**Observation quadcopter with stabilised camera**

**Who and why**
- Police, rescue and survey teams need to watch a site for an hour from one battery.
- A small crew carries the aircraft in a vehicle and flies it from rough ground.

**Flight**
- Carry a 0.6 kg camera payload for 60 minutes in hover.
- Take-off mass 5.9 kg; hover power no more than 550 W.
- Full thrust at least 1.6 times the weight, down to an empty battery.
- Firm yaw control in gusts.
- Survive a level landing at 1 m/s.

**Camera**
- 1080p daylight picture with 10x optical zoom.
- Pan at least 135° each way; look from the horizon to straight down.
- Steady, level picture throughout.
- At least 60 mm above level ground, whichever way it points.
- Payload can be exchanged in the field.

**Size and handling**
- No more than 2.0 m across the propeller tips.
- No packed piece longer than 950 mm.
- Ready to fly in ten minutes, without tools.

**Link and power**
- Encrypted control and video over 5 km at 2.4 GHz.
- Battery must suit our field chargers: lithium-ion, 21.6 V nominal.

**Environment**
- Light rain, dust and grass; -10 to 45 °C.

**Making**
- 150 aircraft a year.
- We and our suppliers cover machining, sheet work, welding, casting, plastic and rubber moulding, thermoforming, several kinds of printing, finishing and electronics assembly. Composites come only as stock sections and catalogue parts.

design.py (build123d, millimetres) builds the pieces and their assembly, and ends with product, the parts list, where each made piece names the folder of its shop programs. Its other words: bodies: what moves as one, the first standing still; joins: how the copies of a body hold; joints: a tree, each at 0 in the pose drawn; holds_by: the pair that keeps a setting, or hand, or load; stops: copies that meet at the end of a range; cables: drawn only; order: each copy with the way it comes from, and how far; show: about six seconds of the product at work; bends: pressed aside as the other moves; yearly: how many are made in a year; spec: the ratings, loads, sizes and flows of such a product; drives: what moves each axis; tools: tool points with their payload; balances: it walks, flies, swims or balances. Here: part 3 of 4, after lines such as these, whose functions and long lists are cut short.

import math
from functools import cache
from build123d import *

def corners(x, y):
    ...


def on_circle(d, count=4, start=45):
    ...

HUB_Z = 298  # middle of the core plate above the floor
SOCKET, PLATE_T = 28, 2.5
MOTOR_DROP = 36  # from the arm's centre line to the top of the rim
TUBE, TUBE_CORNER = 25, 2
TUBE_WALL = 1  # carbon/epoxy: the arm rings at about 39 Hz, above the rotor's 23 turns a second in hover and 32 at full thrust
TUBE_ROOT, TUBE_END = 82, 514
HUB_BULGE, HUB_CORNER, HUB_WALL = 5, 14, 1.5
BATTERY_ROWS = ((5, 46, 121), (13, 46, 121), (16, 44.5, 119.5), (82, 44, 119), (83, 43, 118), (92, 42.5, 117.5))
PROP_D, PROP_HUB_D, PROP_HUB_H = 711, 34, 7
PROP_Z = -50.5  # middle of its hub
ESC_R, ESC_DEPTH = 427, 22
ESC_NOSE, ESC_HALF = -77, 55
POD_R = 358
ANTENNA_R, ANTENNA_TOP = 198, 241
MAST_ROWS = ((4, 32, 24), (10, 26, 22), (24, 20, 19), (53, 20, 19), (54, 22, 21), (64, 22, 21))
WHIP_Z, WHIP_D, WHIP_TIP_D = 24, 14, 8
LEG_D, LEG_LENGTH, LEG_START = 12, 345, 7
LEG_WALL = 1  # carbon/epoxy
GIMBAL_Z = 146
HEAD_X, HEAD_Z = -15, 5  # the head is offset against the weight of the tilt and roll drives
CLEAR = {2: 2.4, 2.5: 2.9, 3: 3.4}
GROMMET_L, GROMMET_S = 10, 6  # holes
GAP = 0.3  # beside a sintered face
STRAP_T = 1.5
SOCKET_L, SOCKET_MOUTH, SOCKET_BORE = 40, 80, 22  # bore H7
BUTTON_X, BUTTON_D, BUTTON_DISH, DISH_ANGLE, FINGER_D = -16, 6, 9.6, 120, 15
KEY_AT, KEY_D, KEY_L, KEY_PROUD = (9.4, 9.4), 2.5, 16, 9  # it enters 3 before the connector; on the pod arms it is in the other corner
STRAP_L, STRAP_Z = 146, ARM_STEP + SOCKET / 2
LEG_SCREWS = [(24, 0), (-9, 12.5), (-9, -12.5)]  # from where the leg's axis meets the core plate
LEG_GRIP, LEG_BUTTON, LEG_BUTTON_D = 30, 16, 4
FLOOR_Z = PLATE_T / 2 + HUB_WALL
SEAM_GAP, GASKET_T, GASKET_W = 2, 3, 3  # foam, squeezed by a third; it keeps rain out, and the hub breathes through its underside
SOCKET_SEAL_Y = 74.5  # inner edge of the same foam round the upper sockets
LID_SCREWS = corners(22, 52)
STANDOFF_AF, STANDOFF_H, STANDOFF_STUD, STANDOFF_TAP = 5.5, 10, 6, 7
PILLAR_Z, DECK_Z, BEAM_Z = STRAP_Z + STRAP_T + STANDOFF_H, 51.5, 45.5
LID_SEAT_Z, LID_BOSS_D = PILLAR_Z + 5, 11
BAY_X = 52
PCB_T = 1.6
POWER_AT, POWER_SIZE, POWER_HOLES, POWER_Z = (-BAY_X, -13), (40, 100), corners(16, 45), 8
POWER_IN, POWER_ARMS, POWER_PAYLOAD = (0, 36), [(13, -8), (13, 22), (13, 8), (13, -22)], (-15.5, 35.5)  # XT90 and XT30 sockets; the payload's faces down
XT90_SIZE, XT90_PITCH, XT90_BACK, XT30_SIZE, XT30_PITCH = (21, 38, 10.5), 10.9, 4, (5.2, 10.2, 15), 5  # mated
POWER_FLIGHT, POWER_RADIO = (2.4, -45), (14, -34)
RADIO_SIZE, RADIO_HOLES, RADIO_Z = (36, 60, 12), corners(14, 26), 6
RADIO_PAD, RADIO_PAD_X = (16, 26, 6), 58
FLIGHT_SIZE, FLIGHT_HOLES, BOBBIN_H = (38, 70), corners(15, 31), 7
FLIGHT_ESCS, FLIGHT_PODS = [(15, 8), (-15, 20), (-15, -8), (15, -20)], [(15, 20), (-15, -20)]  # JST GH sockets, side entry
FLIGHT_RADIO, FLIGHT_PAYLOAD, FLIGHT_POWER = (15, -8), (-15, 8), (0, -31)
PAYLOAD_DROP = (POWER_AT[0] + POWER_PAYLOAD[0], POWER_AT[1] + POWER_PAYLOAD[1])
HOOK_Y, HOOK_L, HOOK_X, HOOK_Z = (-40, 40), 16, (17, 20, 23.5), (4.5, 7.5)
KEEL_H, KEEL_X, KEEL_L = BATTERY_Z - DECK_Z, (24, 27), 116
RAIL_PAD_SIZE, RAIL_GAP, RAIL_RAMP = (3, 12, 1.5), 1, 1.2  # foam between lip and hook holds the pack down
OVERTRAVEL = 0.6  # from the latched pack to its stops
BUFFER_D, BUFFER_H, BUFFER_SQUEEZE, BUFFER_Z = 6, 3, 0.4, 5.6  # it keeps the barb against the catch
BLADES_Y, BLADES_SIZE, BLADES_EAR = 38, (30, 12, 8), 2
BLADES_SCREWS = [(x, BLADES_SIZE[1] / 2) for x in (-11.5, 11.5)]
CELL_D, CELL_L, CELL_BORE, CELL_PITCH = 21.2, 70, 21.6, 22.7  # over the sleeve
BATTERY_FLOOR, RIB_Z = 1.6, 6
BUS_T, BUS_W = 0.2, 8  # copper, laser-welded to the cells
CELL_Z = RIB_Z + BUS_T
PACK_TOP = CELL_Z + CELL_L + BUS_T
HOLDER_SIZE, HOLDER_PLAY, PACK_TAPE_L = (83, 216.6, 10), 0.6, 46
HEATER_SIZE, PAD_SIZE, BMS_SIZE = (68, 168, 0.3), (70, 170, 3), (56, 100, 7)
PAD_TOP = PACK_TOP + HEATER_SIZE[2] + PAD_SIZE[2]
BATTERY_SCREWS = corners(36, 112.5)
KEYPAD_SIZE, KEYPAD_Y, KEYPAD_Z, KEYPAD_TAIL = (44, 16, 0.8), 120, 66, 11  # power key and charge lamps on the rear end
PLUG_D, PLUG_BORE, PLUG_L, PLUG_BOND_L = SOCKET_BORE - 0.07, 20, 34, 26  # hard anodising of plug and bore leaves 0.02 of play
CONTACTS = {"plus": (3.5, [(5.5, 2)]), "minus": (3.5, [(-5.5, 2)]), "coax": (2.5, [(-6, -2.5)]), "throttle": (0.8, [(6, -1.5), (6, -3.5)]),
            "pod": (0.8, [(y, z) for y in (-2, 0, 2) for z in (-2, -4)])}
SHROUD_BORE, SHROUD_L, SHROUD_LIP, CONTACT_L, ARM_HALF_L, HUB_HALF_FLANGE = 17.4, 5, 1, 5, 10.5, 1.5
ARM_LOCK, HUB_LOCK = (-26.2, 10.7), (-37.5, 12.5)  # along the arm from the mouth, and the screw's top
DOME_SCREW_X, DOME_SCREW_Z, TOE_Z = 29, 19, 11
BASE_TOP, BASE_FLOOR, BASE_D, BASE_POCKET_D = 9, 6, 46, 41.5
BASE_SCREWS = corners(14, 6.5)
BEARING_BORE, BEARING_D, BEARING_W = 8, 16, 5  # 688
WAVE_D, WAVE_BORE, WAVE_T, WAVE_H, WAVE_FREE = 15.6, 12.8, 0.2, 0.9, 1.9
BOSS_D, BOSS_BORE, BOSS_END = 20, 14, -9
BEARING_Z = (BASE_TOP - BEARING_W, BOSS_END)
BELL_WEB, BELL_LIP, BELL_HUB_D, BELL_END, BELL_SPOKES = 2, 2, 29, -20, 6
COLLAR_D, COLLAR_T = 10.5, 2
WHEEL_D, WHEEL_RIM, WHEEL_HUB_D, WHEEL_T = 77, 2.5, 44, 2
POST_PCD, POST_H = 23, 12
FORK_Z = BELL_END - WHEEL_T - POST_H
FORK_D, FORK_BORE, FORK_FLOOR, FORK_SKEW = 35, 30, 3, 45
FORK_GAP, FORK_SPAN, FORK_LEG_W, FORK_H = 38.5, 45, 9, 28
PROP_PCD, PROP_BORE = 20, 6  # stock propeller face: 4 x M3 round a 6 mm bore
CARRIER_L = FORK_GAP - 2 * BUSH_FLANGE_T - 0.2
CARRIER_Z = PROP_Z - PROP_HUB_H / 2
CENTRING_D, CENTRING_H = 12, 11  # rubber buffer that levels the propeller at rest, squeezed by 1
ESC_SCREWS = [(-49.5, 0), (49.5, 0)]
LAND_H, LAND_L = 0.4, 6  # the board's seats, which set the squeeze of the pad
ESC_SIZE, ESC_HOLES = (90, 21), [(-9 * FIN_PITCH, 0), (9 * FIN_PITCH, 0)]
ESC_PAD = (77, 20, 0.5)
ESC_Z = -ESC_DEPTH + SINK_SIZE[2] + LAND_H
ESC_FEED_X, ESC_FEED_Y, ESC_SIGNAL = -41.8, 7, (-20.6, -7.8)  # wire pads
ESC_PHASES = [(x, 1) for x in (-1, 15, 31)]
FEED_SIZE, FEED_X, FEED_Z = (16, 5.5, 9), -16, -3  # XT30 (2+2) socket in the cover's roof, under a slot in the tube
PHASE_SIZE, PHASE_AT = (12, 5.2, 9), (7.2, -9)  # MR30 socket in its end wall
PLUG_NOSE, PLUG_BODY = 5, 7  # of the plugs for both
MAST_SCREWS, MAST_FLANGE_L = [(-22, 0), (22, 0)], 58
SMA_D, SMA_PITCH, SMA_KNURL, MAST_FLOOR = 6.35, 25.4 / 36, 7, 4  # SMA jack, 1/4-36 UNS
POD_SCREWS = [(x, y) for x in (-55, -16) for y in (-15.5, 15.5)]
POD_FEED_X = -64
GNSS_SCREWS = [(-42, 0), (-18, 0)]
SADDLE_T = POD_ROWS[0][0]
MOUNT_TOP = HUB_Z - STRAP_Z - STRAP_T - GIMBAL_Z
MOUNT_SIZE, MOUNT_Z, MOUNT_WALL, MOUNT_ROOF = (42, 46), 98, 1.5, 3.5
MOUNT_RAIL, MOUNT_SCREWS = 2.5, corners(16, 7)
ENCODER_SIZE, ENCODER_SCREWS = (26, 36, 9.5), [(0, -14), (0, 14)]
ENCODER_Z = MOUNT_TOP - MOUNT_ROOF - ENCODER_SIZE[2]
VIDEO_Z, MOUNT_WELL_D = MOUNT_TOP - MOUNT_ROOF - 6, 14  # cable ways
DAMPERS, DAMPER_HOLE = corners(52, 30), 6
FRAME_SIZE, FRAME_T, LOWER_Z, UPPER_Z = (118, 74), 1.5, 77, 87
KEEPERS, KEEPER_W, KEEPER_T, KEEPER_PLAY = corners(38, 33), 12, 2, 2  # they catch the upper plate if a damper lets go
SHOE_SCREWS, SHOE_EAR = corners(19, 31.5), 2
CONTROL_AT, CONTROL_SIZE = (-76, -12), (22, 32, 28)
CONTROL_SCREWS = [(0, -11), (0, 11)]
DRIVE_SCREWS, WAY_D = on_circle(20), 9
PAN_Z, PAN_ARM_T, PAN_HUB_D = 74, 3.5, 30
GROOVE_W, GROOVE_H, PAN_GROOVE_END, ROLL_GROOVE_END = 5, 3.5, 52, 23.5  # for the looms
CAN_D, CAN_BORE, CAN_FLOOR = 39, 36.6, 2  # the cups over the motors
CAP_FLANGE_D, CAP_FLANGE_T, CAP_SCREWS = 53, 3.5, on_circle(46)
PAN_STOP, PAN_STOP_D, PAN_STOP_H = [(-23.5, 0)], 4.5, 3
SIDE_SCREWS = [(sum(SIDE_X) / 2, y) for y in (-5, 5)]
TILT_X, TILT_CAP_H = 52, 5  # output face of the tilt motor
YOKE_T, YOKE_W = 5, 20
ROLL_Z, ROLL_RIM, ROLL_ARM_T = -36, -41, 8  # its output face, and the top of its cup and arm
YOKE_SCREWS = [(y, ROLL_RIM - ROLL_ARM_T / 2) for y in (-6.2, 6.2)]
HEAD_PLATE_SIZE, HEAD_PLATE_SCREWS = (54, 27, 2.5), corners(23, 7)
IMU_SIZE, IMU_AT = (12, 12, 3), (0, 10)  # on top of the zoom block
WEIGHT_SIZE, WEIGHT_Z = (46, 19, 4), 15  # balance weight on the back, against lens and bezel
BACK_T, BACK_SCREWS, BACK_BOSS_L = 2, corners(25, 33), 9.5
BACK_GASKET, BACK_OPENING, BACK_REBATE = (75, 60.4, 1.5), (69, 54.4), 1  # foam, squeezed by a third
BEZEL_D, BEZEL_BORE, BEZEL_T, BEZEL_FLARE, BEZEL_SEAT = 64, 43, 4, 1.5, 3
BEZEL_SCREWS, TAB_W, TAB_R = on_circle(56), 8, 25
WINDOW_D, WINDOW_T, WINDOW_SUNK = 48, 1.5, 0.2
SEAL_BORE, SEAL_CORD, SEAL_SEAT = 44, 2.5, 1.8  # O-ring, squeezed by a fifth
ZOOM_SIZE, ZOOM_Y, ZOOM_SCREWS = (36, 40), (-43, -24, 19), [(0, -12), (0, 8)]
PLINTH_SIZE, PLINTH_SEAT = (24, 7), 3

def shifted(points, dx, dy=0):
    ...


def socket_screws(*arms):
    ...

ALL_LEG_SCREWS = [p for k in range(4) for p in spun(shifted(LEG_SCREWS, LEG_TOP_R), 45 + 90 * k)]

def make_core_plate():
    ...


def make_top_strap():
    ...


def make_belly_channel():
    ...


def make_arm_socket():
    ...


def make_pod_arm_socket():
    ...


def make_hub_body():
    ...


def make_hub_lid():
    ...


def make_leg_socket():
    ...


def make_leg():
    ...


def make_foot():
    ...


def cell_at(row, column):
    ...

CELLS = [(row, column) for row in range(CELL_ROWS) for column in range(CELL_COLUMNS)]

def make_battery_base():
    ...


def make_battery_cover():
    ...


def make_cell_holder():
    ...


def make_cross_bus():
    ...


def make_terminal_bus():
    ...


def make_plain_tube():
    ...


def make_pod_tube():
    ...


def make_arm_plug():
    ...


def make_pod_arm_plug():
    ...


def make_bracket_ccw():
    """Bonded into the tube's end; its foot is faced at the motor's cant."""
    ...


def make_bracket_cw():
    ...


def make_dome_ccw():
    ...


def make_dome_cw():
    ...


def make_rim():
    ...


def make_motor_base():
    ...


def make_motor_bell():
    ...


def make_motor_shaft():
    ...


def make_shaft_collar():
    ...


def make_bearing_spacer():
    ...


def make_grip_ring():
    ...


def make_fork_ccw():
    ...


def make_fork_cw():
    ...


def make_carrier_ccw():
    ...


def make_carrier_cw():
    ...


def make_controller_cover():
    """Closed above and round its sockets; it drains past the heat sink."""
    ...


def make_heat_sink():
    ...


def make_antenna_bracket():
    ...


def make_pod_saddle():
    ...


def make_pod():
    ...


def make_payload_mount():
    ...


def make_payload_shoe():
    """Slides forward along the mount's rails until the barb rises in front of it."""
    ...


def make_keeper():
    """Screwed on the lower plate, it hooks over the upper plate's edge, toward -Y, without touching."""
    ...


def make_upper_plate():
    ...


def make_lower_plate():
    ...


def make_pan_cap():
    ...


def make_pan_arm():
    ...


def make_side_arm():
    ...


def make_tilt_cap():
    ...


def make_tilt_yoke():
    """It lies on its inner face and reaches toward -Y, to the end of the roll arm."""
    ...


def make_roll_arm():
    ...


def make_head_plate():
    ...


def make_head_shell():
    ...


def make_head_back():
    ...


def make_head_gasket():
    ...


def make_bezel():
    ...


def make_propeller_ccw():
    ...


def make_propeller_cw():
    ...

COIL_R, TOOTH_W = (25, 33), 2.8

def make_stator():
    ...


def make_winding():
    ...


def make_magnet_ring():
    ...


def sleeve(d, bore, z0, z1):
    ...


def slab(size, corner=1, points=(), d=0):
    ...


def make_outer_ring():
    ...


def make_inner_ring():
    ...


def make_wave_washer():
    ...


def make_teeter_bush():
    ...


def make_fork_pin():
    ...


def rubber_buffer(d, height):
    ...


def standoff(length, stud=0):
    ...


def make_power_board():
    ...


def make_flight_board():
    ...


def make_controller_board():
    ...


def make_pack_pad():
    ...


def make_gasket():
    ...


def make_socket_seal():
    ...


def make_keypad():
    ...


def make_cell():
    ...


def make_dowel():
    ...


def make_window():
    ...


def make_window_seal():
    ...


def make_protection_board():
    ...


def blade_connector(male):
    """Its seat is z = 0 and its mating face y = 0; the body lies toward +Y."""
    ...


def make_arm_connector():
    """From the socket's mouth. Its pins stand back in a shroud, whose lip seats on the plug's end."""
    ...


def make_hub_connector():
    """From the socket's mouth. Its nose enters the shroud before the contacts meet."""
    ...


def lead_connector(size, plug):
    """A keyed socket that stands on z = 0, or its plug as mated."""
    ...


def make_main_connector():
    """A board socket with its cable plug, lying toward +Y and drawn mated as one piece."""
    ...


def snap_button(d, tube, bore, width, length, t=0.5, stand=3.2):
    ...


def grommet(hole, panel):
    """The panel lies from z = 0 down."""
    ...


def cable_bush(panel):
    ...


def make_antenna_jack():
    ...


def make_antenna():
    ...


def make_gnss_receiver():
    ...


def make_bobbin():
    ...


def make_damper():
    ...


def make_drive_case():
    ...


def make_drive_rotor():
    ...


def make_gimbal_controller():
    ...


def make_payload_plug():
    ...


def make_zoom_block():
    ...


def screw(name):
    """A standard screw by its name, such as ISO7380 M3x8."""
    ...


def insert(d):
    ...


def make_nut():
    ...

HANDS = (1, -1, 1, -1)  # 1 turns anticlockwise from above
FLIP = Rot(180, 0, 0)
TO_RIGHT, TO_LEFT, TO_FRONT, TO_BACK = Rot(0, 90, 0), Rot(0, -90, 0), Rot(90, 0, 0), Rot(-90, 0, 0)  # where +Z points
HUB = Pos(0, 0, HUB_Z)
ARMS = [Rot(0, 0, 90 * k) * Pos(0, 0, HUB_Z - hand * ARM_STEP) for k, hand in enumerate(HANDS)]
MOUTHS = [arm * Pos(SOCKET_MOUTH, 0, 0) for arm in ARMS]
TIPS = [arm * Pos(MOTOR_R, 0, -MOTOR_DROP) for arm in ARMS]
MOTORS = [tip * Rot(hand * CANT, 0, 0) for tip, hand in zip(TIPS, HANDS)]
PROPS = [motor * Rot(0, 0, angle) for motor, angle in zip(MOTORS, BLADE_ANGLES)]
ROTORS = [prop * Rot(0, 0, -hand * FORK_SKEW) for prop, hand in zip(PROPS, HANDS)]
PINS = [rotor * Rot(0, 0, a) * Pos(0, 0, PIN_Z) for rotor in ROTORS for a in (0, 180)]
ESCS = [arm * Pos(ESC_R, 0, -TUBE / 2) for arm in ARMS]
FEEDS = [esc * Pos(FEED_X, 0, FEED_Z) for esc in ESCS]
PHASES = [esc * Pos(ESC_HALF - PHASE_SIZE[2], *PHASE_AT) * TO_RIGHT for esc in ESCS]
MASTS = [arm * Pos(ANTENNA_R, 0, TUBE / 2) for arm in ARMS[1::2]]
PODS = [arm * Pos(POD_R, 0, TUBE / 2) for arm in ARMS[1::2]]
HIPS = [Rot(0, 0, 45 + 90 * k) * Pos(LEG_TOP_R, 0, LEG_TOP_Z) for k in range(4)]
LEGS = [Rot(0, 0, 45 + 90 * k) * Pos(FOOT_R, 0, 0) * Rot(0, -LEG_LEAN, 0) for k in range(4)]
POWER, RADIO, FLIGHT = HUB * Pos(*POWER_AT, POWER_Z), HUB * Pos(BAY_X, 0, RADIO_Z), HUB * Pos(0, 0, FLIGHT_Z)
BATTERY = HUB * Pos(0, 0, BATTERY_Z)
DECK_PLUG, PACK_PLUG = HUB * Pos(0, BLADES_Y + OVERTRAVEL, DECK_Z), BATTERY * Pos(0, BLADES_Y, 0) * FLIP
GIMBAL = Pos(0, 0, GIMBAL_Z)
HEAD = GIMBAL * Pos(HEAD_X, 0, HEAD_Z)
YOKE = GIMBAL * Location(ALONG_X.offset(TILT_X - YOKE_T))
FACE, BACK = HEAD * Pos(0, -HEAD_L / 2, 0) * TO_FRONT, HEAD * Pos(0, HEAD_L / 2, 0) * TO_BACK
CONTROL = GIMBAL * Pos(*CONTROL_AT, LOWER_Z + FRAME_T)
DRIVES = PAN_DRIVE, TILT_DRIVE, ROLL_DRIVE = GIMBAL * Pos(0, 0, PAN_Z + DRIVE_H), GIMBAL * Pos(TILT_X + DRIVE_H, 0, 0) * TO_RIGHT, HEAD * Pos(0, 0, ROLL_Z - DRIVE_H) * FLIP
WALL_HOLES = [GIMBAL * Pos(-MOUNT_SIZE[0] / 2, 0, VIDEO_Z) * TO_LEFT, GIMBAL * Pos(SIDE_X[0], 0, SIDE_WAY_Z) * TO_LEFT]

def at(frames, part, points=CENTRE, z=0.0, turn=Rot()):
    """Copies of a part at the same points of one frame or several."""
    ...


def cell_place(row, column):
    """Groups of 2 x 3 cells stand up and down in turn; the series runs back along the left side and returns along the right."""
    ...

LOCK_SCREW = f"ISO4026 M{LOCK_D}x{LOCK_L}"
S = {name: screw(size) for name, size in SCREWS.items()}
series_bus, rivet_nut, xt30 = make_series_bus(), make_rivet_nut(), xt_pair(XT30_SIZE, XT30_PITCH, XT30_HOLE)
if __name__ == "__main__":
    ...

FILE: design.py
    assembly = Compound(children=[
        HUB * Pos(0, 0, -PLATE_T / 2) * make_core_plate(),  # Core plate-1
        HUB * Pos(0, 0, STRAP_Z) * make_top_strap(),  # Top strap-1
        HUB * Pos(0, 0, -STRAP_Z - STRAP_T) * make_belly_channel(),  # Belly channel-1
        *at(MOUTHS[::2], make_arm_socket()),  # Arm socket
        *at(MOUTHS[1::2], make_pod_arm_socket()),  # Pod arm socket
        *at(MOUTHS, make_hub_connector()),  # Hub connector
        *at([mouth * Pos(x, 0, z) for mouth in MOUTHS for x, z in (HUB_LOCK, ARM_LOCK)], screw(LOCK_SCREW)),  # Connector set screw
        *at(HUB, S["Core screw"], socket_screws(0, 2), PLATE_T / 2),  # Core screw
        *at(HUB, S["Core screw"], socket_screws(1, 3), -PLATE_T / 2, FLIP),  # Core screw
        *at(HUB, S["Belly screw"], socket_screws(0, 2), -STRAP_Z - STRAP_T, FLIP),  # Belly screw
        *at(HUB, S["Strap screw"], socket_screws(1, 3), STRAP_Z + STRAP_T),  # Strap screw
        *at(HUB, standoff(SOCKET), LID_SCREWS, PLATE_T / 2),  # Lower standoff
        *at(HUB, standoff(STANDOFF_H, STANDOFF_STUD), LID_SCREWS, STRAP_Z + STRAP_T),  # Upper standoff
        *at(HUB, S["Standoff screw"], LID_SCREWS, -PLATE_T / 2, FLIP),  # Standoff screw
        *at([HUB, HUB * Rot(0, 0, 180)], make_socket_seal(), [(0, SOCKET_SEAL_Y)], PLATE_T / 2),  # Socket seal
        HUB * make_hub_body(),  # Hub body-1
        HUB * make_gasket(),  # Lid gasket-1
        HUB * make_hub_lid(),  # Hub lid-1
        *at(POWER, insert(2.5), POWER_HOLES) + at(RADIO, insert(2.5), RADIO_HOLES),  # Hub insert
        *at(HUB, S["Lid screw"], LID_SCREWS, LID_SEAT_Z),  # Lid screw
        *at(WALL_HOLES, grommet(GROMMET_S, HUB_WALL)),  # Wall grommet
        HUB * Pos(0, 0, -STRAP_Z) * grommet(GROMMET_L, STRAP_T),  # Belly grommet-1
        POWER * make_power_board(),  # Power board-1
        POWER * Pos(*POWER_IN, PCB_T) * make_main_connector(),  # Main connector-1
        *at(POWER, xt30, POWER_ARMS, PCB_T) + at(POWER, xt30, [POWER_PAYLOAD], turn=Rot(0, 180, 0)),  # Feed connector
        *at(POWER, S["Power board screw"], POWER_HOLES, PCB_T),  # Power board screw
        RADIO * slab(RADIO_SIZE, 3, RADIO_HOLES, CLEAR[2.5]),  # Radio-1
        HUB * Pos(RADIO_PAD_X, 0, PLATE_T / 2) * slab(RADIO_PAD),  # Radio pad-1
        *at(RADIO, S["Radio screw"], RADIO_HOLES, RADIO_SIZE[2]),  # Radio screw
        FLIGHT * make_flight_board(),  # Flight board-1
        *at(FLIGHT, make_bobbin(), FLIGHT_HOLES, -BOBBIN_H),  # Bobbin
        *at(HUB, S["Bobbin screw"], FLIGHT_HOLES, STRAP_Z, FLIP),  # Bobbin screw
        *at(FLIGHT, S["Flight board screw"], FLIGHT_HOLES, PCB_T),  # Flight board screw
        DECK_PLUG * blade_connector(True),  # Deck connector-1
        PACK_PLUG * blade_connector(False),  # Pack connector-1
        *at([DECK_PLUG, PACK_PLUG], S["Connector screw"], BLADES_SCREWS, BLADES_EAR),  # Connector screw
        HUB * Pos(0, BUFFER_H - BUFFER_SQUEEZE, DECK_Z + BUFFER_Z) * TO_BACK * rubber_buffer(BUFFER_D, BUFFER_H),  # Battery buffer-1
        *at(HIPS, make_leg_socket()),  # Leg socket
        *at(HIPS, insert(3), LEG_SCREWS),  # Leg insert
        *at(HUB, S["Leg screw"], ALL_LEG_SCREWS, FLOOR_Z),  # Leg screw
        *at(LEGS, make_leg(), z=LEG_START),  # Leg
        *at(LEGS, snap_button(LEG_BUTTON_D, LEG_D, LEG_D - 2 * LEG_WALL, 5, 26, 0.4), z=LEG_START + LEG_LENGTH - LEG_BUTTON, turn=TO_LEFT),  # Leg snap button
        *at(LEGS, make_foot()),  # Foot
        BATTERY * make_battery_base(),  # Battery base-1
        BATTERY * make_battery_cover(),  # Battery cover-1
        *at(BATTERY, slab(RAIL_PAD_SIZE, 0.5), shifted(corners(HOOK_X[2] - RAIL_PAD_SIZE[0] / 2, HOOK_Y[1]), 0, RAIL_RAMP), HOOK_Z[0] - RAIL_GAP - KEEL_H),  # Rail pad
        BATTERY * Pos(0, KEYPAD_Y, KEYPAD_Z) * TO_BACK * make_keypad(),  # Power key-1
        *at(BATTERY, insert(3), BATTERY_SCREWS, BATTERY_ROWS[0][0], FLIP),  # Battery insert
        *at(BATTERY, S["Battery screw"], BATTERY_SCREWS, BATTERY_ROWS[0][0] - 2, FLIP),  # Battery screw
        *at([cell_place(*cell) for cell in CELLS], make_cell()),  # Cell
        *at([cell_place(*cell) for cell in CELLS], sleeve(CELL_D - 0.5, 12, 0, 0.3), z=CELL_L - 0.5),  # Insulating ring
        *at([BATTERY * Pos(0, 0, z) for z in (CELL_Z + 1, CELL_Z + CELL_L - HOLDER_SIZE[2] - 1)], make_cell_holder()),  # Cell holder
        *at([BATTERY, BATTERY * Rot(0, 0, 180)], slab((PACK_TAPE_L, GASKET_W, GASKET_T), 0.5), [(0, HOLDER_SIZE[1] / 2)], CELL_Z + 3, TO_BACK),  # Pack tape
        *at(BATTERY, series_bus, [cell_at(0, 0), cell_at(2, 0)], RIB_Z) + at(BATTERY, series_bus, [cell_at(0, 3), cell_at(2, 3)], PACK_TOP - BUS_T),  # Series bus
        BATTERY * Pos(*cell_at(0, 6), RIB_Z) * make_cross_bus(),  # Cross bus-1
        *at(BATTERY, make_terminal_bus(), [cell_at(0, 0), cell_at(2, 0)], PACK_TOP - BUS_T),  # Terminal bus
        BATTERY * Pos(0, 0, PACK_TOP) * slab(HEATER_SIZE, 6),  # Film heater-1
        BATTERY * Pos(0, 0, PAD_TOP - PAD_SIZE[2]) * make_pack_pad(),  # Pack pad-1
        BATTERY * Pos(0, 0, PAD_TOP) * make_protection_board(),  # Protection board-1
        *at(ARMS[::2], make_plain_tube(), [(TUBE_ROOT, 0)]),  # Plain tube
        *at(ARMS[1::2], make_pod_tube(), [(TUBE_ROOT, 0)]),  # Pod tube
        *at(MOUTHS[::2], make_arm_plug()),  # Arm plug
        *at(MOUTHS[1::2], make_pod_arm_plug()),  # Pod arm plug
        *at([mouth * Pos(-KEY_PROUD, hand * KEY_AT[0], KEY_AT[1]) for mouth, hand in zip(MOUTHS, HANDS)], make_dowel(), turn=TO_RIGHT),  # Key dowel
        *at(MOUTHS, snap_button(BUTTON_D, PLUG_D, PLUG_BORE, 8, 38), [(BUTTON_X, 0)], turn=Rot(0, 180, 0)),  # Arm snap button
        *at(MOUTHS, make_arm_connector()),  # Arm connector
        *at(TIPS[::2], make_bracket_ccw()),  # Motor bracket CCW
        *at(TIPS[1::2], make_bracket_cw()),  # Motor bracket CW
        *at(TIPS[::2], make_dome_ccw()),  # Dome CCW
        *at(TIPS[1::2], make_dome_cw()),  # Dome CW
        *at(TIPS, S["Dome screw"], [(DOME_SCREW_X, 0)], DOME_SCREW_Z),  # Dome screw
        *at(MOTORS, make_rim()),  # Rim
        *at(MOTORS, make_motor_base()),  # Motor base
        *at(MOTORS, S["Motor screw"], BASE_SCREWS, BASE_FLOOR, FLIP),  # Motor screw
        *at(MOTORS, make_stator()),  # Stator
        *at(MOTORS, make_winding()),  # Winding
        *at([motor * Pos(0, 0, z) for motor in MOTORS for z in BEARING_Z], make_outer_ring()),  # Bearing outer ring
        *at([motor * Pos(0, 0, z) for motor in MOTORS for z in BEARING_Z], make_inner_ring()),  # Bearing inner ring
        *at(MOTORS, make_bearing_spacer(), z=BOSS_END + BEARING_W),  # Bearing spacer
        *at(MOTORS, make_wave_washer(), z=BEARING_Z[0] - WAVE_H),  # Wave washer
        *at(ROTORS, make_magnet_ring()),  # Magnet ring
        *at(ROTORS, make_motor_bell()),  # Motor bell
        *at(ROTORS, make_motor_shaft()),  # Motor shaft
        *at(ROTORS, make_shaft_collar(), z=BASE_TOP),  # Shaft collar
        *at(ROTORS, S["Collar screw"], z=BASE_TOP + COLLAR_T),  # Collar screw

        *at(ROTORS, make_grip_ring(), z=BELL_END - WHEEL_T),  # Grip ring
        *at(ROTORS, sleeve(6, 3.2, 0, POST_H), on_circle(POST_PCD), FORK_Z),  # Fork post
        *at(ROTORS[::2], make_fork_ccw(), z=FORK_Z),  # Fork CCW
        *at(ROTORS[1::2], make_fork_cw(), z=FORK_Z),  # Fork CW
        *at(PINS, make_teeter_bush(), [(FORK_GAP / 2, 0)], turn=TO_LEFT),  # Teeter bush
        *at(ROTORS, rubber_buffer(CENTRING_D, CENTRING_H), z=FORK_Z - FORK_FLOOR),  # Teeter buffer
        *at(ROTORS, S["Fork screw"], on_circle(POST_PCD), FORK_Z - FORK_FLOOR, FLIP),  # Fork screw
        *at(PROPS[::2], make_propeller_ccw(), z=PROP_Z),  # Propeller CCW
        *at(PROPS[1::2], make_propeller_cw(), z=PROP_Z),  # Propeller CW
        *at(ROTORS[::2], make_carrier_ccw(), z=CARRIER_Z),  # Carrier CCW
        *at(ROTORS[1::2], make_carrier_cw(), z=CARRIER_Z),  # Carrier CW
        *at(ROTORS, S["Propeller screw"], on_circle(PROP_PCD), CARRIER_Z + PROP_HUB_H),  # Propeller screw
        *at(PINS, make_fork_pin(), [(CARRIER_L / 2, 0)], turn=TO_RIGHT),  # Fork pin
        *at(ESCS, make_controller_cover()),  # Controller cover
        *at(ESCS, make_heat_sink(), z=-ESC_DEPTH),  # Heat sink
        *at(ESCS, slab(ESC_PAD), z=ESC_Z - LAND_H),  # Controller pad
        *at(ESCS, make_controller_board(), z=ESC_Z),  # Controller board
        *at(ESCS, S["Controller screw"], ESC_HOLES, ESC_Z + PCB_T),  # Controller screw
        *at(ESCS, S["Cover screw"], ESC_SCREWS, -ESC_DEPTH, FLIP),  # Cover screw
        *at(ESCS, rivet_nut, ESC_SCREWS, turn=FLIP),  # Cover rivet nut
        *at(FEEDS, lead_connector(FEED_SIZE, False)),  # Controller socket
        *at(FEEDS, lead_connector(FEED_SIZE, True)),  # Controller plug
        *at(PHASES, lead_connector(PHASE_SIZE, False)),  # Motor socket
        *at(PHASES, lead_connector(PHASE_SIZE, True)),  # Motor plug
        *at(MASTS, make_antenna_bracket()),  # Antenna bracket
        *at(MASTS, rivet_nut, MAST_SCREWS),  # Antenna rivet nut
        *at(MASTS, S["Antenna screw"], MAST_SCREWS, MAST_ROWS[0][0]),  # Antenna screw
        *at(MASTS, make_antenna_jack(), z=WHIP_Z),  # Antenna jack
        *at([Pos(mast.position) for mast in MASTS], make_antenna(), z=WHIP_Z),  # Antenna
        *at(ARMS[1::2], grommet(GROMMET_S, TUBE_WALL), [(ANTENNA_R, 0), (POD_R + POD_FEED_X, 0)], TUBE / 2),  # Small grommet
        *at(PODS, make_pod_saddle()),  # Pod saddle
        *at(PODS, make_gnss_receiver(), z=SADDLE_T),  # Satellite receiver
        *at(PODS, S["Receiver screw"], GNSS_SCREWS, SADDLE_T + PCB_T),  # Receiver screw
        *at(PODS, make_pod()),  # Pod
        *at(PODS, S["Pod screw"], POD_SCREWS, SADDLE_T - 2, FLIP),  # Pod screw
        GIMBAL * Pos(0, 0, MOUNT_Z) * make_payload_mount(),  # Payload mount-1
        *at(HUB, S["Mount screw"], MOUNT_SCREWS, -STRAP_Z),  # Mount screw
        GIMBAL * Pos(0, 0, ENCODER_Z) * slab(ENCODER_SIZE, 2, ENCODER_SCREWS, CLEAR[2]),  # Video module-1
        *at(GIMBAL, S["Encoder screw"], ENCODER_SCREWS, ENCODER_Z, FLIP),  # Encoder screw
        GIMBAL * Pos(0, 0, UPPER_Z + FRAME_T) * make_payload_shoe(),  # Payload shoe-1
        *at(GIMBAL, S["Shoe screw"], SHOE_SCREWS, UPPER_Z + FRAME_T + SHOE_EAR),  # Shoe screw
        *at(GIMBAL, make_nut(), SHOE_SCREWS, UPPER_Z, FLIP),  # Shoe nut
        GIMBAL * Pos(0, 0, UPPER_Z) * make_upper_plate(),  # Upper plate-1
        *at(GIMBAL, make_damper(), DAMPERS, (UPPER_Z + LOWER_Z + FRAME_T) / 2),  # Damper
        GIMBAL * Pos(0, 0, LOWER_Z) * make_lower_plate(),  # Lower plate-1
        *at([GIMBAL, GIMBAL * Rot(0, 0, 180)], make_keeper(), KEEPERS[:2], LOWER_Z + FRAME_T),  # Keeper
        *at(GIMBAL, S["Keeper screw"], KEEPERS, LOWER_Z, FLIP),  # Keeper screw
        CONTROL * make_gimbal_controller(),  # Gimbal controller-1
        *at(CONTROL, S["Gimbal controller screw"], CONTROL_SCREWS, -FRAME_T, FLIP),  # Gimbal controller screw
        CONTROL * Pos(0, 0, CONTROL_SIZE[2]) * make_payload_plug(),  # Payload plug-1
        GIMBAL * Pos(0, 0, LOWER_Z + FRAME_T) * make_pan_cap(),  # Pan cap-1
        *at(GIMBAL, S["Cap screw"], CAP_SCREWS, LOWER_Z, FLIP),  # Cap screw
        *at(GIMBAL, sleeve(PAN_STOP_D, 2.7, -PAN_STOP_H, 0), PAN_STOP, LOWER_Z),  # Stop spacer
        *at(GIMBAL, S["Stop screw"], PAN_STOP, LOWER_Z - PAN_STOP_H, FLIP),  # Stop screw
        *at(list(DRIVES), make_drive_case()),  # Gimbal motor case
        *at(list(DRIVES), make_drive_rotor()),  # Gimbal motor rotor
        *at(PAN_DRIVE, S["Pan case screw"], DRIVE_SCREWS, CAN_FLOOR),  # Pan case screw
        GIMBAL * Pos(0, 0, PAN_Z) * make_pan_arm(),  # Pan arm-1
        GIMBAL * Pos(0, 0, PAN_Z - PAN_ARM_T) * FLIP * cable_bush(PAN_ARM_T),  # Pan arm bush-1
        *at(list(DRIVES), cable_bush(CAN_FLOOR), z=CAN_FLOOR),  # Cup bush
        *at(GIMBAL, S["Pan rotor screw"], DRIVE_SCREWS, PAN_Z - PAN_ARM_T, FLIP),  # Pan rotor screw
        GIMBAL * make_side_arm(),  # Side arm-1
        *at(GIMBAL, S["Side arm screw"], SIDE_SCREWS, PAN_Z),  # Side arm screw
        *at([TILT_DRIVE * Rot(0, 0, 90), ROLL_DRIVE * Rot(0, 0, -90)], make_tilt_cap(), z=CAN_FLOOR),  # Tilt cap
        *at(TILT_DRIVE, S["Tilt case screw"], DRIVE_SCREWS, CAN_FLOOR + TILT_CAP_H - 2),  # Tilt case screw
        YOKE * make_tilt_yoke(),  # Tilt yoke-1
        YOKE * Pos(0, 0, GROOVE_H) * FLIP * cable_bush(YOKE_T - GROOVE_H),  # Yoke bush-1
        *at(YOKE, S["Tilt rotor screw"], DRIVE_SCREWS, turn=FLIP),  # Tilt rotor screw
        *at(YOKE, S["Yoke screw"], shifted(YOKE_SCREWS, 0, HEAD_Z), YOKE_T),  # Yoke screw
        HEAD * make_roll_arm(),  # Roll arm-1
        *at(ROLL_DRIVE, S["Roll case screw"], DRIVE_SCREWS, CAN_FLOOR + TILT_CAP_H - 2),  # Roll case screw
        HEAD * Pos(0, 0, ROLL_Z) * make_head_plate(),  # Head plate-1
        HEAD * Pos(0, 0, ROLL_Z + HEAD_PLATE_SIZE[2]) * cable_bush(HEAD_PLATE_SIZE[2]),  # Head plate bush-1
        *at(HEAD, S["Roll rotor screw"], DRIVE_SCREWS, ROLL_Z + HEAD_PLATE_SIZE[2]),  # Roll rotor screw
        *at(HEAD, S["Head plate screw"], HEAD_PLATE_SCREWS, ROLL_Z, FLIP),  # Head plate screw
        HEAD * make_head_shell(),  # Head shell-1
        *at(HEAD, insert(2.5), HEAD_PLATE_SCREWS, ROLL_Z + HEAD_PLATE_SIZE[2], FLIP),  # Head insert
        HEAD * make_head_back(),  # Head back-1
        BACK * Pos(0, 0, -BACK_T - BACK_GASKET[2]) * make_head_gasket(),  # Head gasket-1
        BACK * Pos(0, -WEIGHT_Z, -BACK_T - WEIGHT_SIZE[2]) * slab(WEIGHT_SIZE),  # Balance weight-1
        *at(BACK, S["Head screw"], [(x, z) for z, x in BACK_SCREWS]),  # Head screw
        HEAD * make_zoom_block(),  # Zoom block-1
        HEAD * Pos(*IMU_AT, ZOOM_SIZE[1] / 2) * slab(IMU_SIZE),  # Inertial board-1
        *at(HEAD, S["Zoom block screw"], ZOOM_SCREWS, -ZOOM_SIZE[1] / 2 - PLINTH_SEAT, FLIP),  # Zoom block screw
        FACE * Pos(0, 0, -WINDOW_SUNK - WINDOW_T) * make_window(),  # Window-1
        FACE * Pos(0, 0, (SEAL_SEAT - WINDOW_SUNK) / 2) * make_window_seal(),  # Window seal-1
        FACE * make_bezel(),  # Bezel-1
        *at(FACE, insert(2), BEZEL_SCREWS),  # Bezel insert
        *at(FACE, S["Bezel screw"], BEZEL_SCREWS, BEZEL_SEAT),  # Bezel screw
    ])


# Bodies, joins and order of assembly

X, Y, Z = Vector(1, 0, 0), Vector(0, 1, 0), Vector(0, 0, 1)


def point(frame, x, y, z):
    return (frame * Pos(x, y, z)).position


def way(frame, direction):
    return point(frame, *direction) - frame.position


def some(name, count, k=0):
    """The k-th set of so many copies."""
    return [f"{name}-{k * count + n + 1}" for n in range(count)]


def handed(name, k):
    return f"{name} {'CW' if k % 2 else 'CCW'}-{k // 2 + 1}"


def tube_of(k):
    return f"{'Pod' if k % 2 else 'Plain'} tube-{k // 2 + 1}"


def root_of(name, k):
    return f"{'Pod arm' if k % 2 else 'Arm'} {name}-{k // 2 + 1}"


def put(copies, direction=None, travel=40):
    step = {"put": [copies] if isinstance(copies, str) else copies}
    return step if direction is None else {**step, "from": direction, "travel": travel}


def group(name, first, *steps):
    return {"group": name, "steps": [put(first), *steps]}


def joined(copies, to, how):
    return [[copy, to, how] for copy in copies]


def cells_under(rows, columns):
    return [f"Cell-{CELLS.index((row, column)) + 1}" for row in rows for column in columns]


BUSES = {"Series bus-1": ((0, 1), range(6)), "Series bus-2": ((2, 3), range(6)), "Cross bus-1": (range(4), range(6, 9)),
         "Series bus-3": ((0, 1), range(3, 9)), "Series bus-4": ((2, 3), range(3, 9)), "Terminal bus-1": ((0, 1), range(3)), "Terminal bus-2": ((2, 3), range(3))}


def rotor_body(k):
    counts = {"Magnet ring": 1, "Motor bell": 1, "Motor shaft": 1, "Shaft collar": 1, "Collar screw": 1, "Bearing inner ring": 2, "Bearing spacer": 1, "Grip ring": 1,
              "Fork post": 4, "Fork screw": 4, "Teeter bush": 2, "Teeter buffer": 1}
    return [handed("Fork", k), *(copy for name, count in counts.items() for copy in some(name, count, k))]


def propeller_body(k):
    return [handed("Carrier", k), handed("Propeller", k), *some("Propeller screw", 4, k), *some("Fork pin", 2, k)]


def arm_joins(k):
    n, p, tube, plug, socket = k + 1, k // 2, tube_of(k), root_of("plug", k), root_of("socket", k)
    joins = [
        [f"Key dowel-{n}", plug, "press"], *joined([plug, handed("Motor bracket", k)], tube, "glue"),
        [f"Arm snap button-{n}", plug, "snap"], [f"Arm snap button-{n}", socket, "snap"],
        *joined(some("Cover rivet nut", 2, k), tube, "crimp"), [f"Controller pad-{n}", f"Heat sink-{n}", "glue"],
        *joined([f"Controller socket-{n}", f"Motor socket-{n}"], f"Controller cover-{n}", "glue"),
        [f"Controller plug-{n}", f"Controller socket-{n}", "press"], [f"Motor plug-{n}", f"Motor socket-{n}", "press"],
        [f"Bearing outer ring-{2 * n}", f"Motor base-{n}", "press"], [f"Stator-{n}", f"Motor base-{n}", "glue"],
        [f"Magnet ring-{n}", f"Motor bell-{n}", "glue"], [f"Motor shaft-{n}", f"Motor bell-{n}", "press"], [f"Rim-{n}", handed("Dome", k), "snap"],
        *joined(some("Teeter bush", 2, k), handed("Fork", k), "press"), [f"Teeter buffer-{n}", handed("Fork", k), "glue"],
        [f"Collar screw-{n}", f"Motor shaft-{n}", "glue"], *joined(some("Fork screw", 4, k), f"Motor bell-{n}", "glue"),
        *joined(some("Propeller screw", 4, k) + some("Fork pin", 2, k), handed("Carrier", k), "glue"),  # on these screws it is thread lock, which a key undoes
        *joined(some("Leg insert", 3, k), f"Leg socket-{n}", "press"), [f"Foot-{n}", f"Leg-{n}", "glue"],
        [f"Leg snap button-{n}", f"Leg-{n}", "snap"], [f"Leg snap button-{n}", f"Leg socket-{n}", "snap"]]
    if k % 2:
        joins += [*joined(some("Antenna rivet nut", 2, p), tube, "crimp"), *joined(some("Small grommet", 2, p), tube, "snap"),
                  [f"Antenna jack-{p + 1}", f"Antenna bracket-{p + 1}", "press"], [f"Pod saddle-{p + 1}", tube, "glue"]]
    return joins


def arm_order(k):
    n, p, out, axis = k + 1, k // 2, way(ARMS[k], X), way(MOTORS[k], Z)
    rings = [list(pair) for pair in zip(some("Bearing outer ring", 2, k), some("Bearing inner ring", 2, k))]
    across, (near, far) = way(ROTORS[k], X), some("Teeter bush", 2, k)
    aside = [
        group(f"plug {n}", root_of("plug", k), put(f"Key dowel-{n}", -out), put(f"Arm snap button-{n}", -out, 60), put(f"Arm connector-{n}", -out), put(f"Connector set screw-{2 * n}", Z)),
        group(f"stator {n}", f"Motor base-{n}", put(f"Wave washer-{n}", axis), put(rings[0], axis), put(f"Bearing spacer-{n}", -axis), put(rings[1], -axis), put([f"Stator-{n}", f"Winding-{n}"], -axis)),
        group(f"bell {n}", f"Motor bell-{n}", put(f"Motor shaft-{n}", axis), put(f"Magnet ring-{n}", axis)),
        group(f"fork {n}", handed("Fork", k), *({"put": [bush], "path": [across * side, -axis * 20]} for bush, side in ((near, -8), (far, 8))), put(f"Teeter buffer-{n}", -axis)),
        group(f"controller {n}", f"Heat sink-{n}", put(f"Controller pad-{n}", Z), put(f"Controller board-{n}", Z), put(some("Controller screw", 2, k), Z)),
        group(f"box {n}", f"Controller cover-{n}", put(f"Controller socket-{n}", -Z), {"put": [f"Motor socket-{n}"], "path": [-out * 8, -Z * 30]}, put(f"@controller {n}", -Z), put(f"Controller plug-{n}", Z))]
    steps = [
        put(some("Cover rivet nut", 2, k), -Z), put(f"@plug {n}", -out), put(handed("Motor bracket", k), out),
        put(f"@stator {n}", -axis), put(some("Motor screw", 4, k), -axis), put(f"@bell {n}", -axis), put(f"Shaft collar-{n}", axis), put(f"Collar screw-{n}", axis, 50),
        put(f"Grip ring-{n}", -axis), put(some("Fork post", 4, k), -axis), put(f"@fork {n}", -axis), put(some("Fork screw", 4, k), -axis, 60),
        put(f"@box {n}", -Z, 90), put(some("Cover screw", 2, k), -Z, 100), {"put": [f"Motor plug-{n}"], "path": [out * (PLUG_NOSE + 2), way(ARMS[k], Y) * 50]},
        put(handed("Dome", k), Z, 60), put(f"Dome screw-{n}", Z), put(f"Rim-{n}", -axis, 80)]
    if k % 2:
        aside += [group(f"mast {n}", f"Antenna bracket-{p + 1}", put(f"Antenna jack-{p + 1}", -Z))]
        steps += [put(some("Antenna rivet nut", 2, p), Z), put(some("Small grommet", 2, p), Z), put(f"@mast {n}", Z), put(some("Antenna screw", 2, p), Z, 80),
                  put(f"Antenna-{p + 1}", Z, 50), put(f"Pod saddle-{p + 1}", Z), put(f"Satellite receiver-{p + 1}", Z), put(some("Receiver screw", 2, p), Z, 70),
                  put(f"Pod-{p + 1}", Z, 70), put(some("Pod screw", 4, p), -Z, 60)]
    return [*aside, group(f"arm {n}", tube_of(k), *steps), put(f"@arm {n}", out, 50)]


def leg_order(k):
    n, up = k + 1, way(LEGS[k], Z)
    return [group(f"leg {n}", f"Leg-{n}", put(f"Leg snap button-{n}", up, 50), put(f"Foot-{n}", -up)), put(f"@leg {n}", -up, 50)]


def propeller_order(k):
    n, axis, across = k + 1, way(MOTORS[k], Z), way(ROTORS[k], X)
    near, far = some("Fork pin", 2, k)
    return [group(f"propeller {n}", handed("Carrier", k), put(handed("Propeller", k), axis), put(some("Propeller screw", 4, k), axis)),
            put(f"@propeller {n}", -axis), put(near, across), put(far, -across)]


HUB_ORDER = [
    put("Core plate-1"),
    *(group(f"socket {k + 1}", root_of("socket", k), put(f"Hub connector-{k + 1}", -way(ARMS[k], X)), put(f"Connector set screw-{2 * k + 1}", Z)) for k in range(4)),
    put("@socket 1", -Z), put("@socket 3", -Z), put(some("Core screw", 8), Z), put("@socket 2", Z), put("@socket 4", Z), put(some("Core screw", 8, 1), -Z),
    put(some("Lower standoff", 4), Z), put(some("Standoff screw", 4), -Z), put(some("Socket seal", 2), Z),
    group("belly", "Belly channel-1", put("Belly grommet-1", Z), put("Payload mount-1", -Z), put("Wall grommet-1", -X), put(some("Mount screw", 4), Z), put("Video module-1", -Z), put(some("Encoder screw", 2), -Z)),
    put("@belly", -Z), put(some("Belly screw", 8), -Z),
    group("body", "Hub body-1", put(some("Hub insert", 8), Z)), put("@body", Z),
    *(step for k in range(4) for step in (group(f"hip {k + 1}", f"Leg socket-{k + 1}", put(some("Leg insert", 3, k), Z)), put(f"@hip {k + 1}", -Z, 60), put(some("Leg screw", 3, k), Z, 50))),
    put("Radio pad-1", Z), put("Radio-1", Z), put(some("Radio screw", 4), Z),
    group("power", "Power board-1", put(["Main connector-1", *some("Feed connector", 4)], Z), put("Feed connector-5", -Z)), put("@power", Z, 60), put(some("Power board screw", 4), Z),
    group("strap", "Top strap-1", put(some("Bobbin", 4), Z), put(some("Bobbin screw", 4), -Z)), put("@strap", Z), put(some("Strap screw", 8), Z), put(some("Upper standoff", 4), Z),
    put("Flight board-1", Z), put(some("Flight board screw", 4), Z), put("Lid gasket-1", Z),
    group("lid", "Hub lid-1", put("Deck connector-1", Z), put(some("Connector screw", 2), Z), put("Battery buffer-1", Z)), put("@lid", Z), put(some("Lid screw", 4), Z)]

GIMBAL_ORDER = [
    group("camera", "Zoom block-1", put("Inertial board-1", Z)),
    group("back", "Head back-1", put("Balance weight-1", -Y), put("Head gasket-1", -Y)),
    group("roll drive", ["Gimbal motor case-3", "Gimbal motor rotor-3"], put("Head plate-1", Z), put("Head plate bush-1", Z), put(some("Roll rotor screw", 4), Z)),
    group("head", "Head shell-1", put(some("Head insert", 4), -Z), put(some("Bezel insert", 4), -Y), put("Window-1", -Y), put("Window seal-1", -Y),
          put("Bezel-1", -Y), put(some("Bezel screw", 4), -Y), put("@camera", Y, 100), put(some("Zoom block screw", 2), -Z), put("@back", Y), put(some("Head screw", 4), Y),
          put("@roll drive", -Z), put(some("Head plate screw", 4), -Z), put("Roll arm-1", -Z), put("Cup bush-3", -Z), put("Tilt cap-2", -Z), put(some("Roll case screw", 4), -Z)),
    group("tilt drive", "Side arm-1", put("Wall grommet-2", -X), put(["Gimbal motor case-2", "Gimbal motor rotor-2"], -X), put("Cup bush-2", X), put("Tilt cap-1", X), put(some("Tilt case screw", 4), X),
          put("Pan arm-1", Z), put("Pan arm bush-1", -Z), put(some("Side arm screw", 2), Z)),
    group("shoe", "Upper plate-1", put("Payload shoe-1", Z), put(some("Shoe screw", 4), Z), put(some("Shoe nut", 4), -Z)),
    group("gimbal", "Lower plate-1", put("Pan cap-1", Z), put("Cup bush-1", Z), put(some("Cap screw", 4), -Z), put("Stop spacer-1", -Z), put("Stop screw-1", -Z),
          put("Gimbal controller-1", Z), put(some("Gimbal controller screw", 2), -Z),
          put(["Gimbal motor case-1", "Gimbal motor rotor-1"], -Z), put(some("Pan case screw", 4), Z),
          put(some("Damper", 4), Z), put("@shoe", Z), put(some("Keeper", 2), Y), put(some("Keeper", 2, 1), -Y), put(some("Keeper screw", 4), -Z),
          put("@tilt drive", -Z), put(some("Pan rotor screw", 4), -Z, 100), put("Tilt yoke-1", -X), put("Yoke bush-1", -X), put(some("Tilt rotor screw", 4), -X, 100),
          put("@head", -Y, 100), put(some("Yoke screw", 2), X), put("Payload plug-1", Z)),
    put("@gimbal", Y, 140)]

BATTERY_ORDER = [
    group("pack", "Cell holder-1", put(some("Cell", len(CELLS)), Z), put("Cell holder-2", Z),
          *(put([f"Insulating ring-{n}" for n, cell in enumerate(CELLS, 1) if way(cell_place(*cell), Z).dot(side) > 0], side) for side in (Z, -Z)),
          put(list(BUSES)[:3], -Z), put(list(BUSES)[3:], Z),
          put("Film heater-1", Z), put("Pack pad-1", Z), put("Protection board-1", Z), put("Pack tape-1", Y), put("Pack tape-2", -Y)),
    group("cover", "Battery cover-1", put(some("Battery insert", 4), -Z), put("Power key-1", Y)),
    group("battery", "Battery base-1", *({"put": [f"Rail pad-{n}" for n in pair], "path": [X * side, -Z * 20]} for pair, side in (((1, 4), -5), ((2, 3), 5))),
          put("Pack connector-1", -Z), put(some("Connector screw", 2, 1), -Z), put("@pack", Z), put("@cover", Z, 100), put(some("Battery screw", 4), -Z)),
    {"put": ["@battery"], "path": [-Y * (HOOK_L + 2), Z * 40]}]


# Cables


def lead(d, colour, *stations):
    """A cable through (body, point) corners, each rounded to four diameters where there is room."""
    spots = [p for _, p in stations]
    runs = [(b - a).normalized() for a, b in zip(spots, spots[1:])]
    wants = [0, *(4 * d * math.tan(math.radians(u.get_angle(v)) / 2) for u, v in zip(runs, runs[1:])), 0]
    room = [min(1, ((b - a).length - 0.5) / max(p + q, 0.1)) for a, b, p, q in zip(spots, spots[1:], wants, wants[1:])]
    through = [[stations[0][0], spots[0], runs[0]]]
    for k, (body, spot) in enumerate(stations[1:-1], 1):
        back = wants[k] * min(room[k - 1], room[k])
        through += [[body, spot - runs[k - 1] * back, runs[k - 1]], [body, spot + runs[k] * back, runs[k]]] if back > 0.3 else [[body, spot, runs[k]]]
    return {"d": d, "finish": colour, "through": [*through, [stations[-1][0], spots[-1], runs[-1]]]}


def on(frame, *spots, body="frame"):
    return [(body, point(frame, *p)) for p in spots]


RED, BLACK, BLUE, WHITE = "red rubber", "black rubber", "blue rubber", "white rubber"
MAIN_D, FEED_D, PHASE_D, SIGNAL_D, POD_LEAD_D, LOOM_D, COAX_D, BRAID_T = 4, 2, 2, 1.4, 2, 1, 1.8, 1.5  # feeds and phases are 16 AWG in PTFE
HUB_SIDE, ARM_SIDE = -SOCKET_L - HUB_HALF_FLANGE, ARM_HALF_L - PLUG_L  # the connectors' solder faces, from the socket's mouth
# Each feed pair is twisted and lies low in its tube, which keeps its field at the compass under 1 microtesla
TWIST_AT, TWIST_START, TWIST_LAY, TWIST_TURNS = (6.5, -6), 60, 30, 9
LOOP_X, LOOP_TOP = 14, 20.5  # slack by which the controller's plug comes out of the tube
FLIGHT_DROP_X = 27


def contact(name):
    """The middle of a group of the arm connector's pins."""
    _, places = CONTACTS[name]
    return tuple(sum(v) / len(places) for v in zip(*places))


def arm_cables(k):
    mouth, esc, leads = MOUTHS[k], ESCS[k], []
    board, plug, cup = ESC_Z + PCB_T, FEED_Z + FEED_SIZE[2] + PLUG_BODY, POWER_Z + PCB_T + XT30_SIZE[2] + FEED_D / 2

    def to_plug(x, y, z):
        return on(esc, (LOOP_X, y, TUBE / 2 + z), (LOOP_X, y, LOOP_TOP), (x, 0, LOOP_TOP), (x, 0, plug))

    for pole, s, x, colour in (("plus", 1, FEED_X - XT30_PITCH, RED), ("minus", -1, FEED_X, BLACK)):
        y, z = contact(pole)
        twist = [(TWIST_START + n * TWIST_LAY / 4, *p) for n, p in enumerate(shifted(on_circle(1.4 * FEED_D, 4, 90 - 90 * s), *TWIST_AT) * TWIST_TURNS)]
        leads.append(lead(FEED_D, colour, *on(mouth, (ARM_SIDE, y, z), (36, y, z), *twist), *to_plug(x, TWIST_AT[0] + s * FEED_D / 2, TWIST_AT[1])))
        leads.append(lead(FEED_D, colour, *on(esc, (x, s, FEED_Z - FEED_D / 2), (ESC_FEED_X, s * ESC_FEED_Y, FEED_Z - FEED_D / 2), (ESC_FEED_X, s * ESC_FEED_Y, board))))
        end = point(mouth, HUB_SIDE, y, z) - HUB.position
        x0, y0 = POWER_AT[0] + POWER_ARMS[k][0], POWER_AT[1] + POWER_ARMS[k][1] + s * XT30_PITCH / 2
        across, down = math.copysign(25 + 1.5 * s, end.Y), math.copysign(7 + 3 * s, end.X)
        turn = [(end.X - 14, across, cup), (end.X, across, end.Z)] if k % 2 else [(down, y0, cup), (down, end.Y, end.Z)]
        leads.append(lead(FEED_D, colour, *on(HUB, (x0 + XT30_SIZE[0] / 4, y0, cup), *turn, end)))
    x, (y, z) = FEED_X + XT30_PITCH, contact("throttle")
    leads += [lead(SIGNAL_D, WHITE, *on(mouth, (ARM_SIDE, y, z), (32, y, z), (60, -7, -9)), *to_plug(x, -7, -9)),
              lead(SIGNAL_D, WHITE, *on(esc, (x, 0, FEED_Z), (x, 0, FEED_Z - 5), (*ESC_SIGNAL, board + 5), (*ESC_SIGNAL, board))),
              flight_lead(FLIGHT_ESCS[k], k, "throttle", SIGNAL_D)]
    for (x, y), pin in zip(ESC_PHASES, (3.5, 0, -3.5)):
        side, z, coil = PHASE_AT[0], PHASE_AT[1] + pin, 0.7 * pin - sum(COIL_R) / 2
        leads += [lead(PHASE_D, BLUE, *on(esc, (x, y, board), (x, y, z), (ESC_HALF - PHASE_SIZE[2], side, z))),
                  lead(PHASE_D, BLUE, *on(esc, (ESC_HALF + PLUG_BODY + PHASE_D / 2, side, z)), *on(MOTORS[k], (coil, -4, MOTOR_DROP - TUBE / 2 + z), (coil, -4, 2)))]
    if k % 2:
        (y, z), (v, w) = contact("coax"), contact("pod")
        end = point(mouth, HUB_SIDE, y, z) - HUB.position
        leads += [lead(COAX_D, BLACK, *on(mouth, (ARM_SIDE, y, z), (40, y, z)), *on(MASTS[k // 2], (0, 0, z - TUBE / 2), (0, 0, WHIP_Z - MAST_FLOOR - 8))),
                  lead(COAX_D, BLACK, *on(HUB, (BAY_X - RADIO_SIZE[0] / 2, 0.7 * end.Y, end.Z), (end.X, 0.7 * end.Y, end.Z), end)),
                  lead(POD_LEAD_D, WHITE, *on(mouth, (ARM_SIDE, v, w), (ARM_SIDE + 4, v, w), (-10, -5.6, -5.6), (40, -5.6, -5.6)),
                       *on(PODS[k // 2], (POD_FEED_X, 0, w - TUBE / 2), (POD_FEED_X, 0, 11), (-48, 5, SADDLE_T + 2.5))),
                  flight_lead(FLIGHT_PODS[k // 2], k, "pod", POD_LEAD_D)]
    return leads


def off_flight_board(socket):
    """Out of a socket's side, to where it can turn down past the board's edge."""
    x, y = socket
    return on(FLIGHT, *((math.copysign(reach, x), y, PCB_T + 2.2) for reach in (FLIGHT_SIZE[0] / 2, FLIGHT_DROP_X)))


def flight_lead(socket, k, name, d):
    end, side = point(MOUTHS[k], HUB_SIDE, *contact(name)) - HUB.position, math.copysign(1, socket[0])
    drop = (FLIGHT_DROP_X * side, socket[1])
    turn = [(*drop, end.Z), (end.X, socket[1], end.Z)] if k % 2 else [(*drop, 10), (12 * side, end.Y, 10), (12 * side, end.Y, end.Z)]
    return lead(d, WHITE, *off_flight_board(socket), *on(HUB, *turn, end))


def battery_cables():
    """The main pair lies in a loop over the power board, so that the lid can be laid aside while it is plugged in."""
    leads, half = [], BLADES_SIZE[1] / 2
    for s, colour in ((1, RED), (-1, BLACK)):
        x, end, top = s * abs(cell_at(1, 0)[0]), HOLDER_SIZE[1] / 2 + 6, PAD_TOP + 3.5
        cup = (POWER_AT[0] + s * XT90_PITCH / 2, POWER_AT[1] + POWER_IN[1] + XT90_SIZE[1] - XT90_BACK + 3)
        inlet, apart, loop = BLADES_Y + OVERTRAVEL + half, s * (MAIN_D + GAP) / 2, 31
        leads += [lead(BRAID_T, colour, *on(BATTERY, (x, -88, PACK_TOP), (x, -88, top + 4), (x, -60, top + 4), (x, 4 - BMS_SIZE[1] / 2, PAD_TOP + PCB_T))),
                  lead(BRAID_T, colour, *on(BATTERY, (4 * s, BMS_SIZE[1] / 2 - 4, PAD_TOP + PCB_T), (4 * s, 56, top + 2), (4 * s, end, top + 2), (4 * s, end, 4), (4 * s, BLADES_Y - half, 4.5), (4 * s, BLADES_Y - half - 1, 0))),
                  lead(MAIN_D, colour, *on(HUB, (4 * s, inlet, DECK_Z), (4 * s, inlet - 2 - apart, 36), (-36 - apart, inlet - 3 - apart, 33), (-36 - apart, apart - 8, loop),
                                           (apart - 68, apart - 8, loop), (*cup, loop), (*cup, POWER_Z + PCB_T + XT90_SIZE[2] / 2 + 3)))]
    return leads


def pack_sense_cables():
    """To the protection board: a balance lead from each of the five inner bus plates, the thermistor's pair, the heater's two leads, the key's tail and the seat pair."""
    def to_board(start, x):
        s, top = math.copysign(1, start[1]), PAD_TOP + 4
        end, edge = s * (HOLDER_SIZE[1] / 2 + 3), s * BMS_SIZE[1] / 2
        rise = [(start[0], end, start[2]), (start[0], end, top), (x, 90 * s, top)] if start[2] < PACK_TOP else [(*start[:2], top), (x, start[1] - 12 * s, top)]
        return lead(LOOM_D, WHITE, *on(BATTERY, start, *rise, (x, edge + 4 * s, top), (x, edge - 3 * s, PAD_TOP + PCB_T)))

    taps = (((0, 0), RIB_Z - LOOM_D / 2, -22), ((2, 0), RIB_Z - LOOM_D / 2, 22), ((1, 8), RIB_Z - LOOM_D / 2, -22), ((1, 8), PACK_TOP, -14), ((3, 8), PACK_TOP, 22))
    leads = [to_board((x + math.copysign(2.5, x), y, z), pad) for cell, z, pad in taps for x, y in [cell_at(*cell)]]
    inside, socket = HOLDER_SIZE[1] / 2 + 6, BLADES_Y - BLADES_SIZE[1] / 2
    for x, *start in ((KEYPAD_TAIL, (KEYPAD_Y, KEYPAD_Z), (inside, KEYPAD_Z)), (0, (socket, 0), (socket, 4), (inside, 4))):
        way_up = (inside, PAD_TOP + 4), (BMS_SIZE[1] / 2 + 4, PAD_TOP + 4), (BMS_SIZE[1] / 2 - 3, PAD_TOP + PCB_T)
        leads.append(lead(LOOM_D, WHITE, *on(BATTERY, *((x, y, z) for y, z in (*start, *way_up)))))
    x, y = cell_at(3, 0)
    return [*leads, to_board((x - 4, y - CELL_D / 2 + 0.8, PACK_TOP - 20), 17), *(to_board((x, -HEATER_SIZE[1] / 2, PACK_TOP + HEATER_SIZE[2]), x) for x in (-2, 2))]


def hub_cables():
    radio_x, radio_top = BAY_X - RADIO_SIZE[0] / 2, RADIO_Z + RADIO_SIZE[2]
    (fx, fy), (rx, ry) = shifted([POWER_FLIGHT, POWER_RADIO], *POWER_AT)
    top, video, plug = POWER_Z + PCB_T, GIMBAL_Z + MOUNT_TOP - MOUNT_ROOF - HUB_Z, CONTROL_SIZE[2] + 3
    return [
        lead(SIGNAL_D, RED, *on(HUB, (fx, fy, top), (fx, fy, 24), (-26, -42, 36)), *on(FLIGHT, (0, -43, PCB_T + 2.2), (0, -FLIGHT_SIZE[1] / 2, PCB_T + 2.2))),
        lead(COAX_D, RED, *on(HUB, (rx, ry, top), (rx, ry, 24), (-20, -35, 24), (BAY_X, -35, 26), (BAY_X, -20, 26), (BAY_X, -20, radio_top))),
        lead(SIGNAL_D, WHITE, *off_flight_board(FLIGHT_RADIO), *on(HUB, (FLIGHT_DROP_X, FLIGHT_RADIO[1], 14), (radio_x, FLIGHT_RADIO[1], 14))),
        lead(SIGNAL_D, WHITE, *off_flight_board(FLIGHT_PAYLOAD), *on(HUB, (-FLIGHT_DROP_X, FLIGHT_PAYLOAD[1], 16), (-1.5, 0, 16), (-1.5, 0, video))),
        lead(COAX_D, BLUE, *on(HUB, (radio_x, -13, 9), (1.5, -13, 9), (1.5, 0, 8), (1.5, 0, video))),
        lead(COAX_D, BLACK, *on(HUB, (*PAYLOAD_DROP, POWER_Z - XT30_SIZE[2])), *on(CONTROL, (PAYLOAD_DROP[0] - CONTROL_AT[0], PAYLOAD_DROP[1] - CONTROL_AT[1], plug), (0, 12, plug))),
        lead(COAX_D, BLACK, *on(GIMBAL, (-ENCODER_SIZE[0] / 2, 0, VIDEO_Z), (-35, 0, VIDEO_Z)), *on(CONTROL, (20, 0, plug), (7, 0, plug)))]
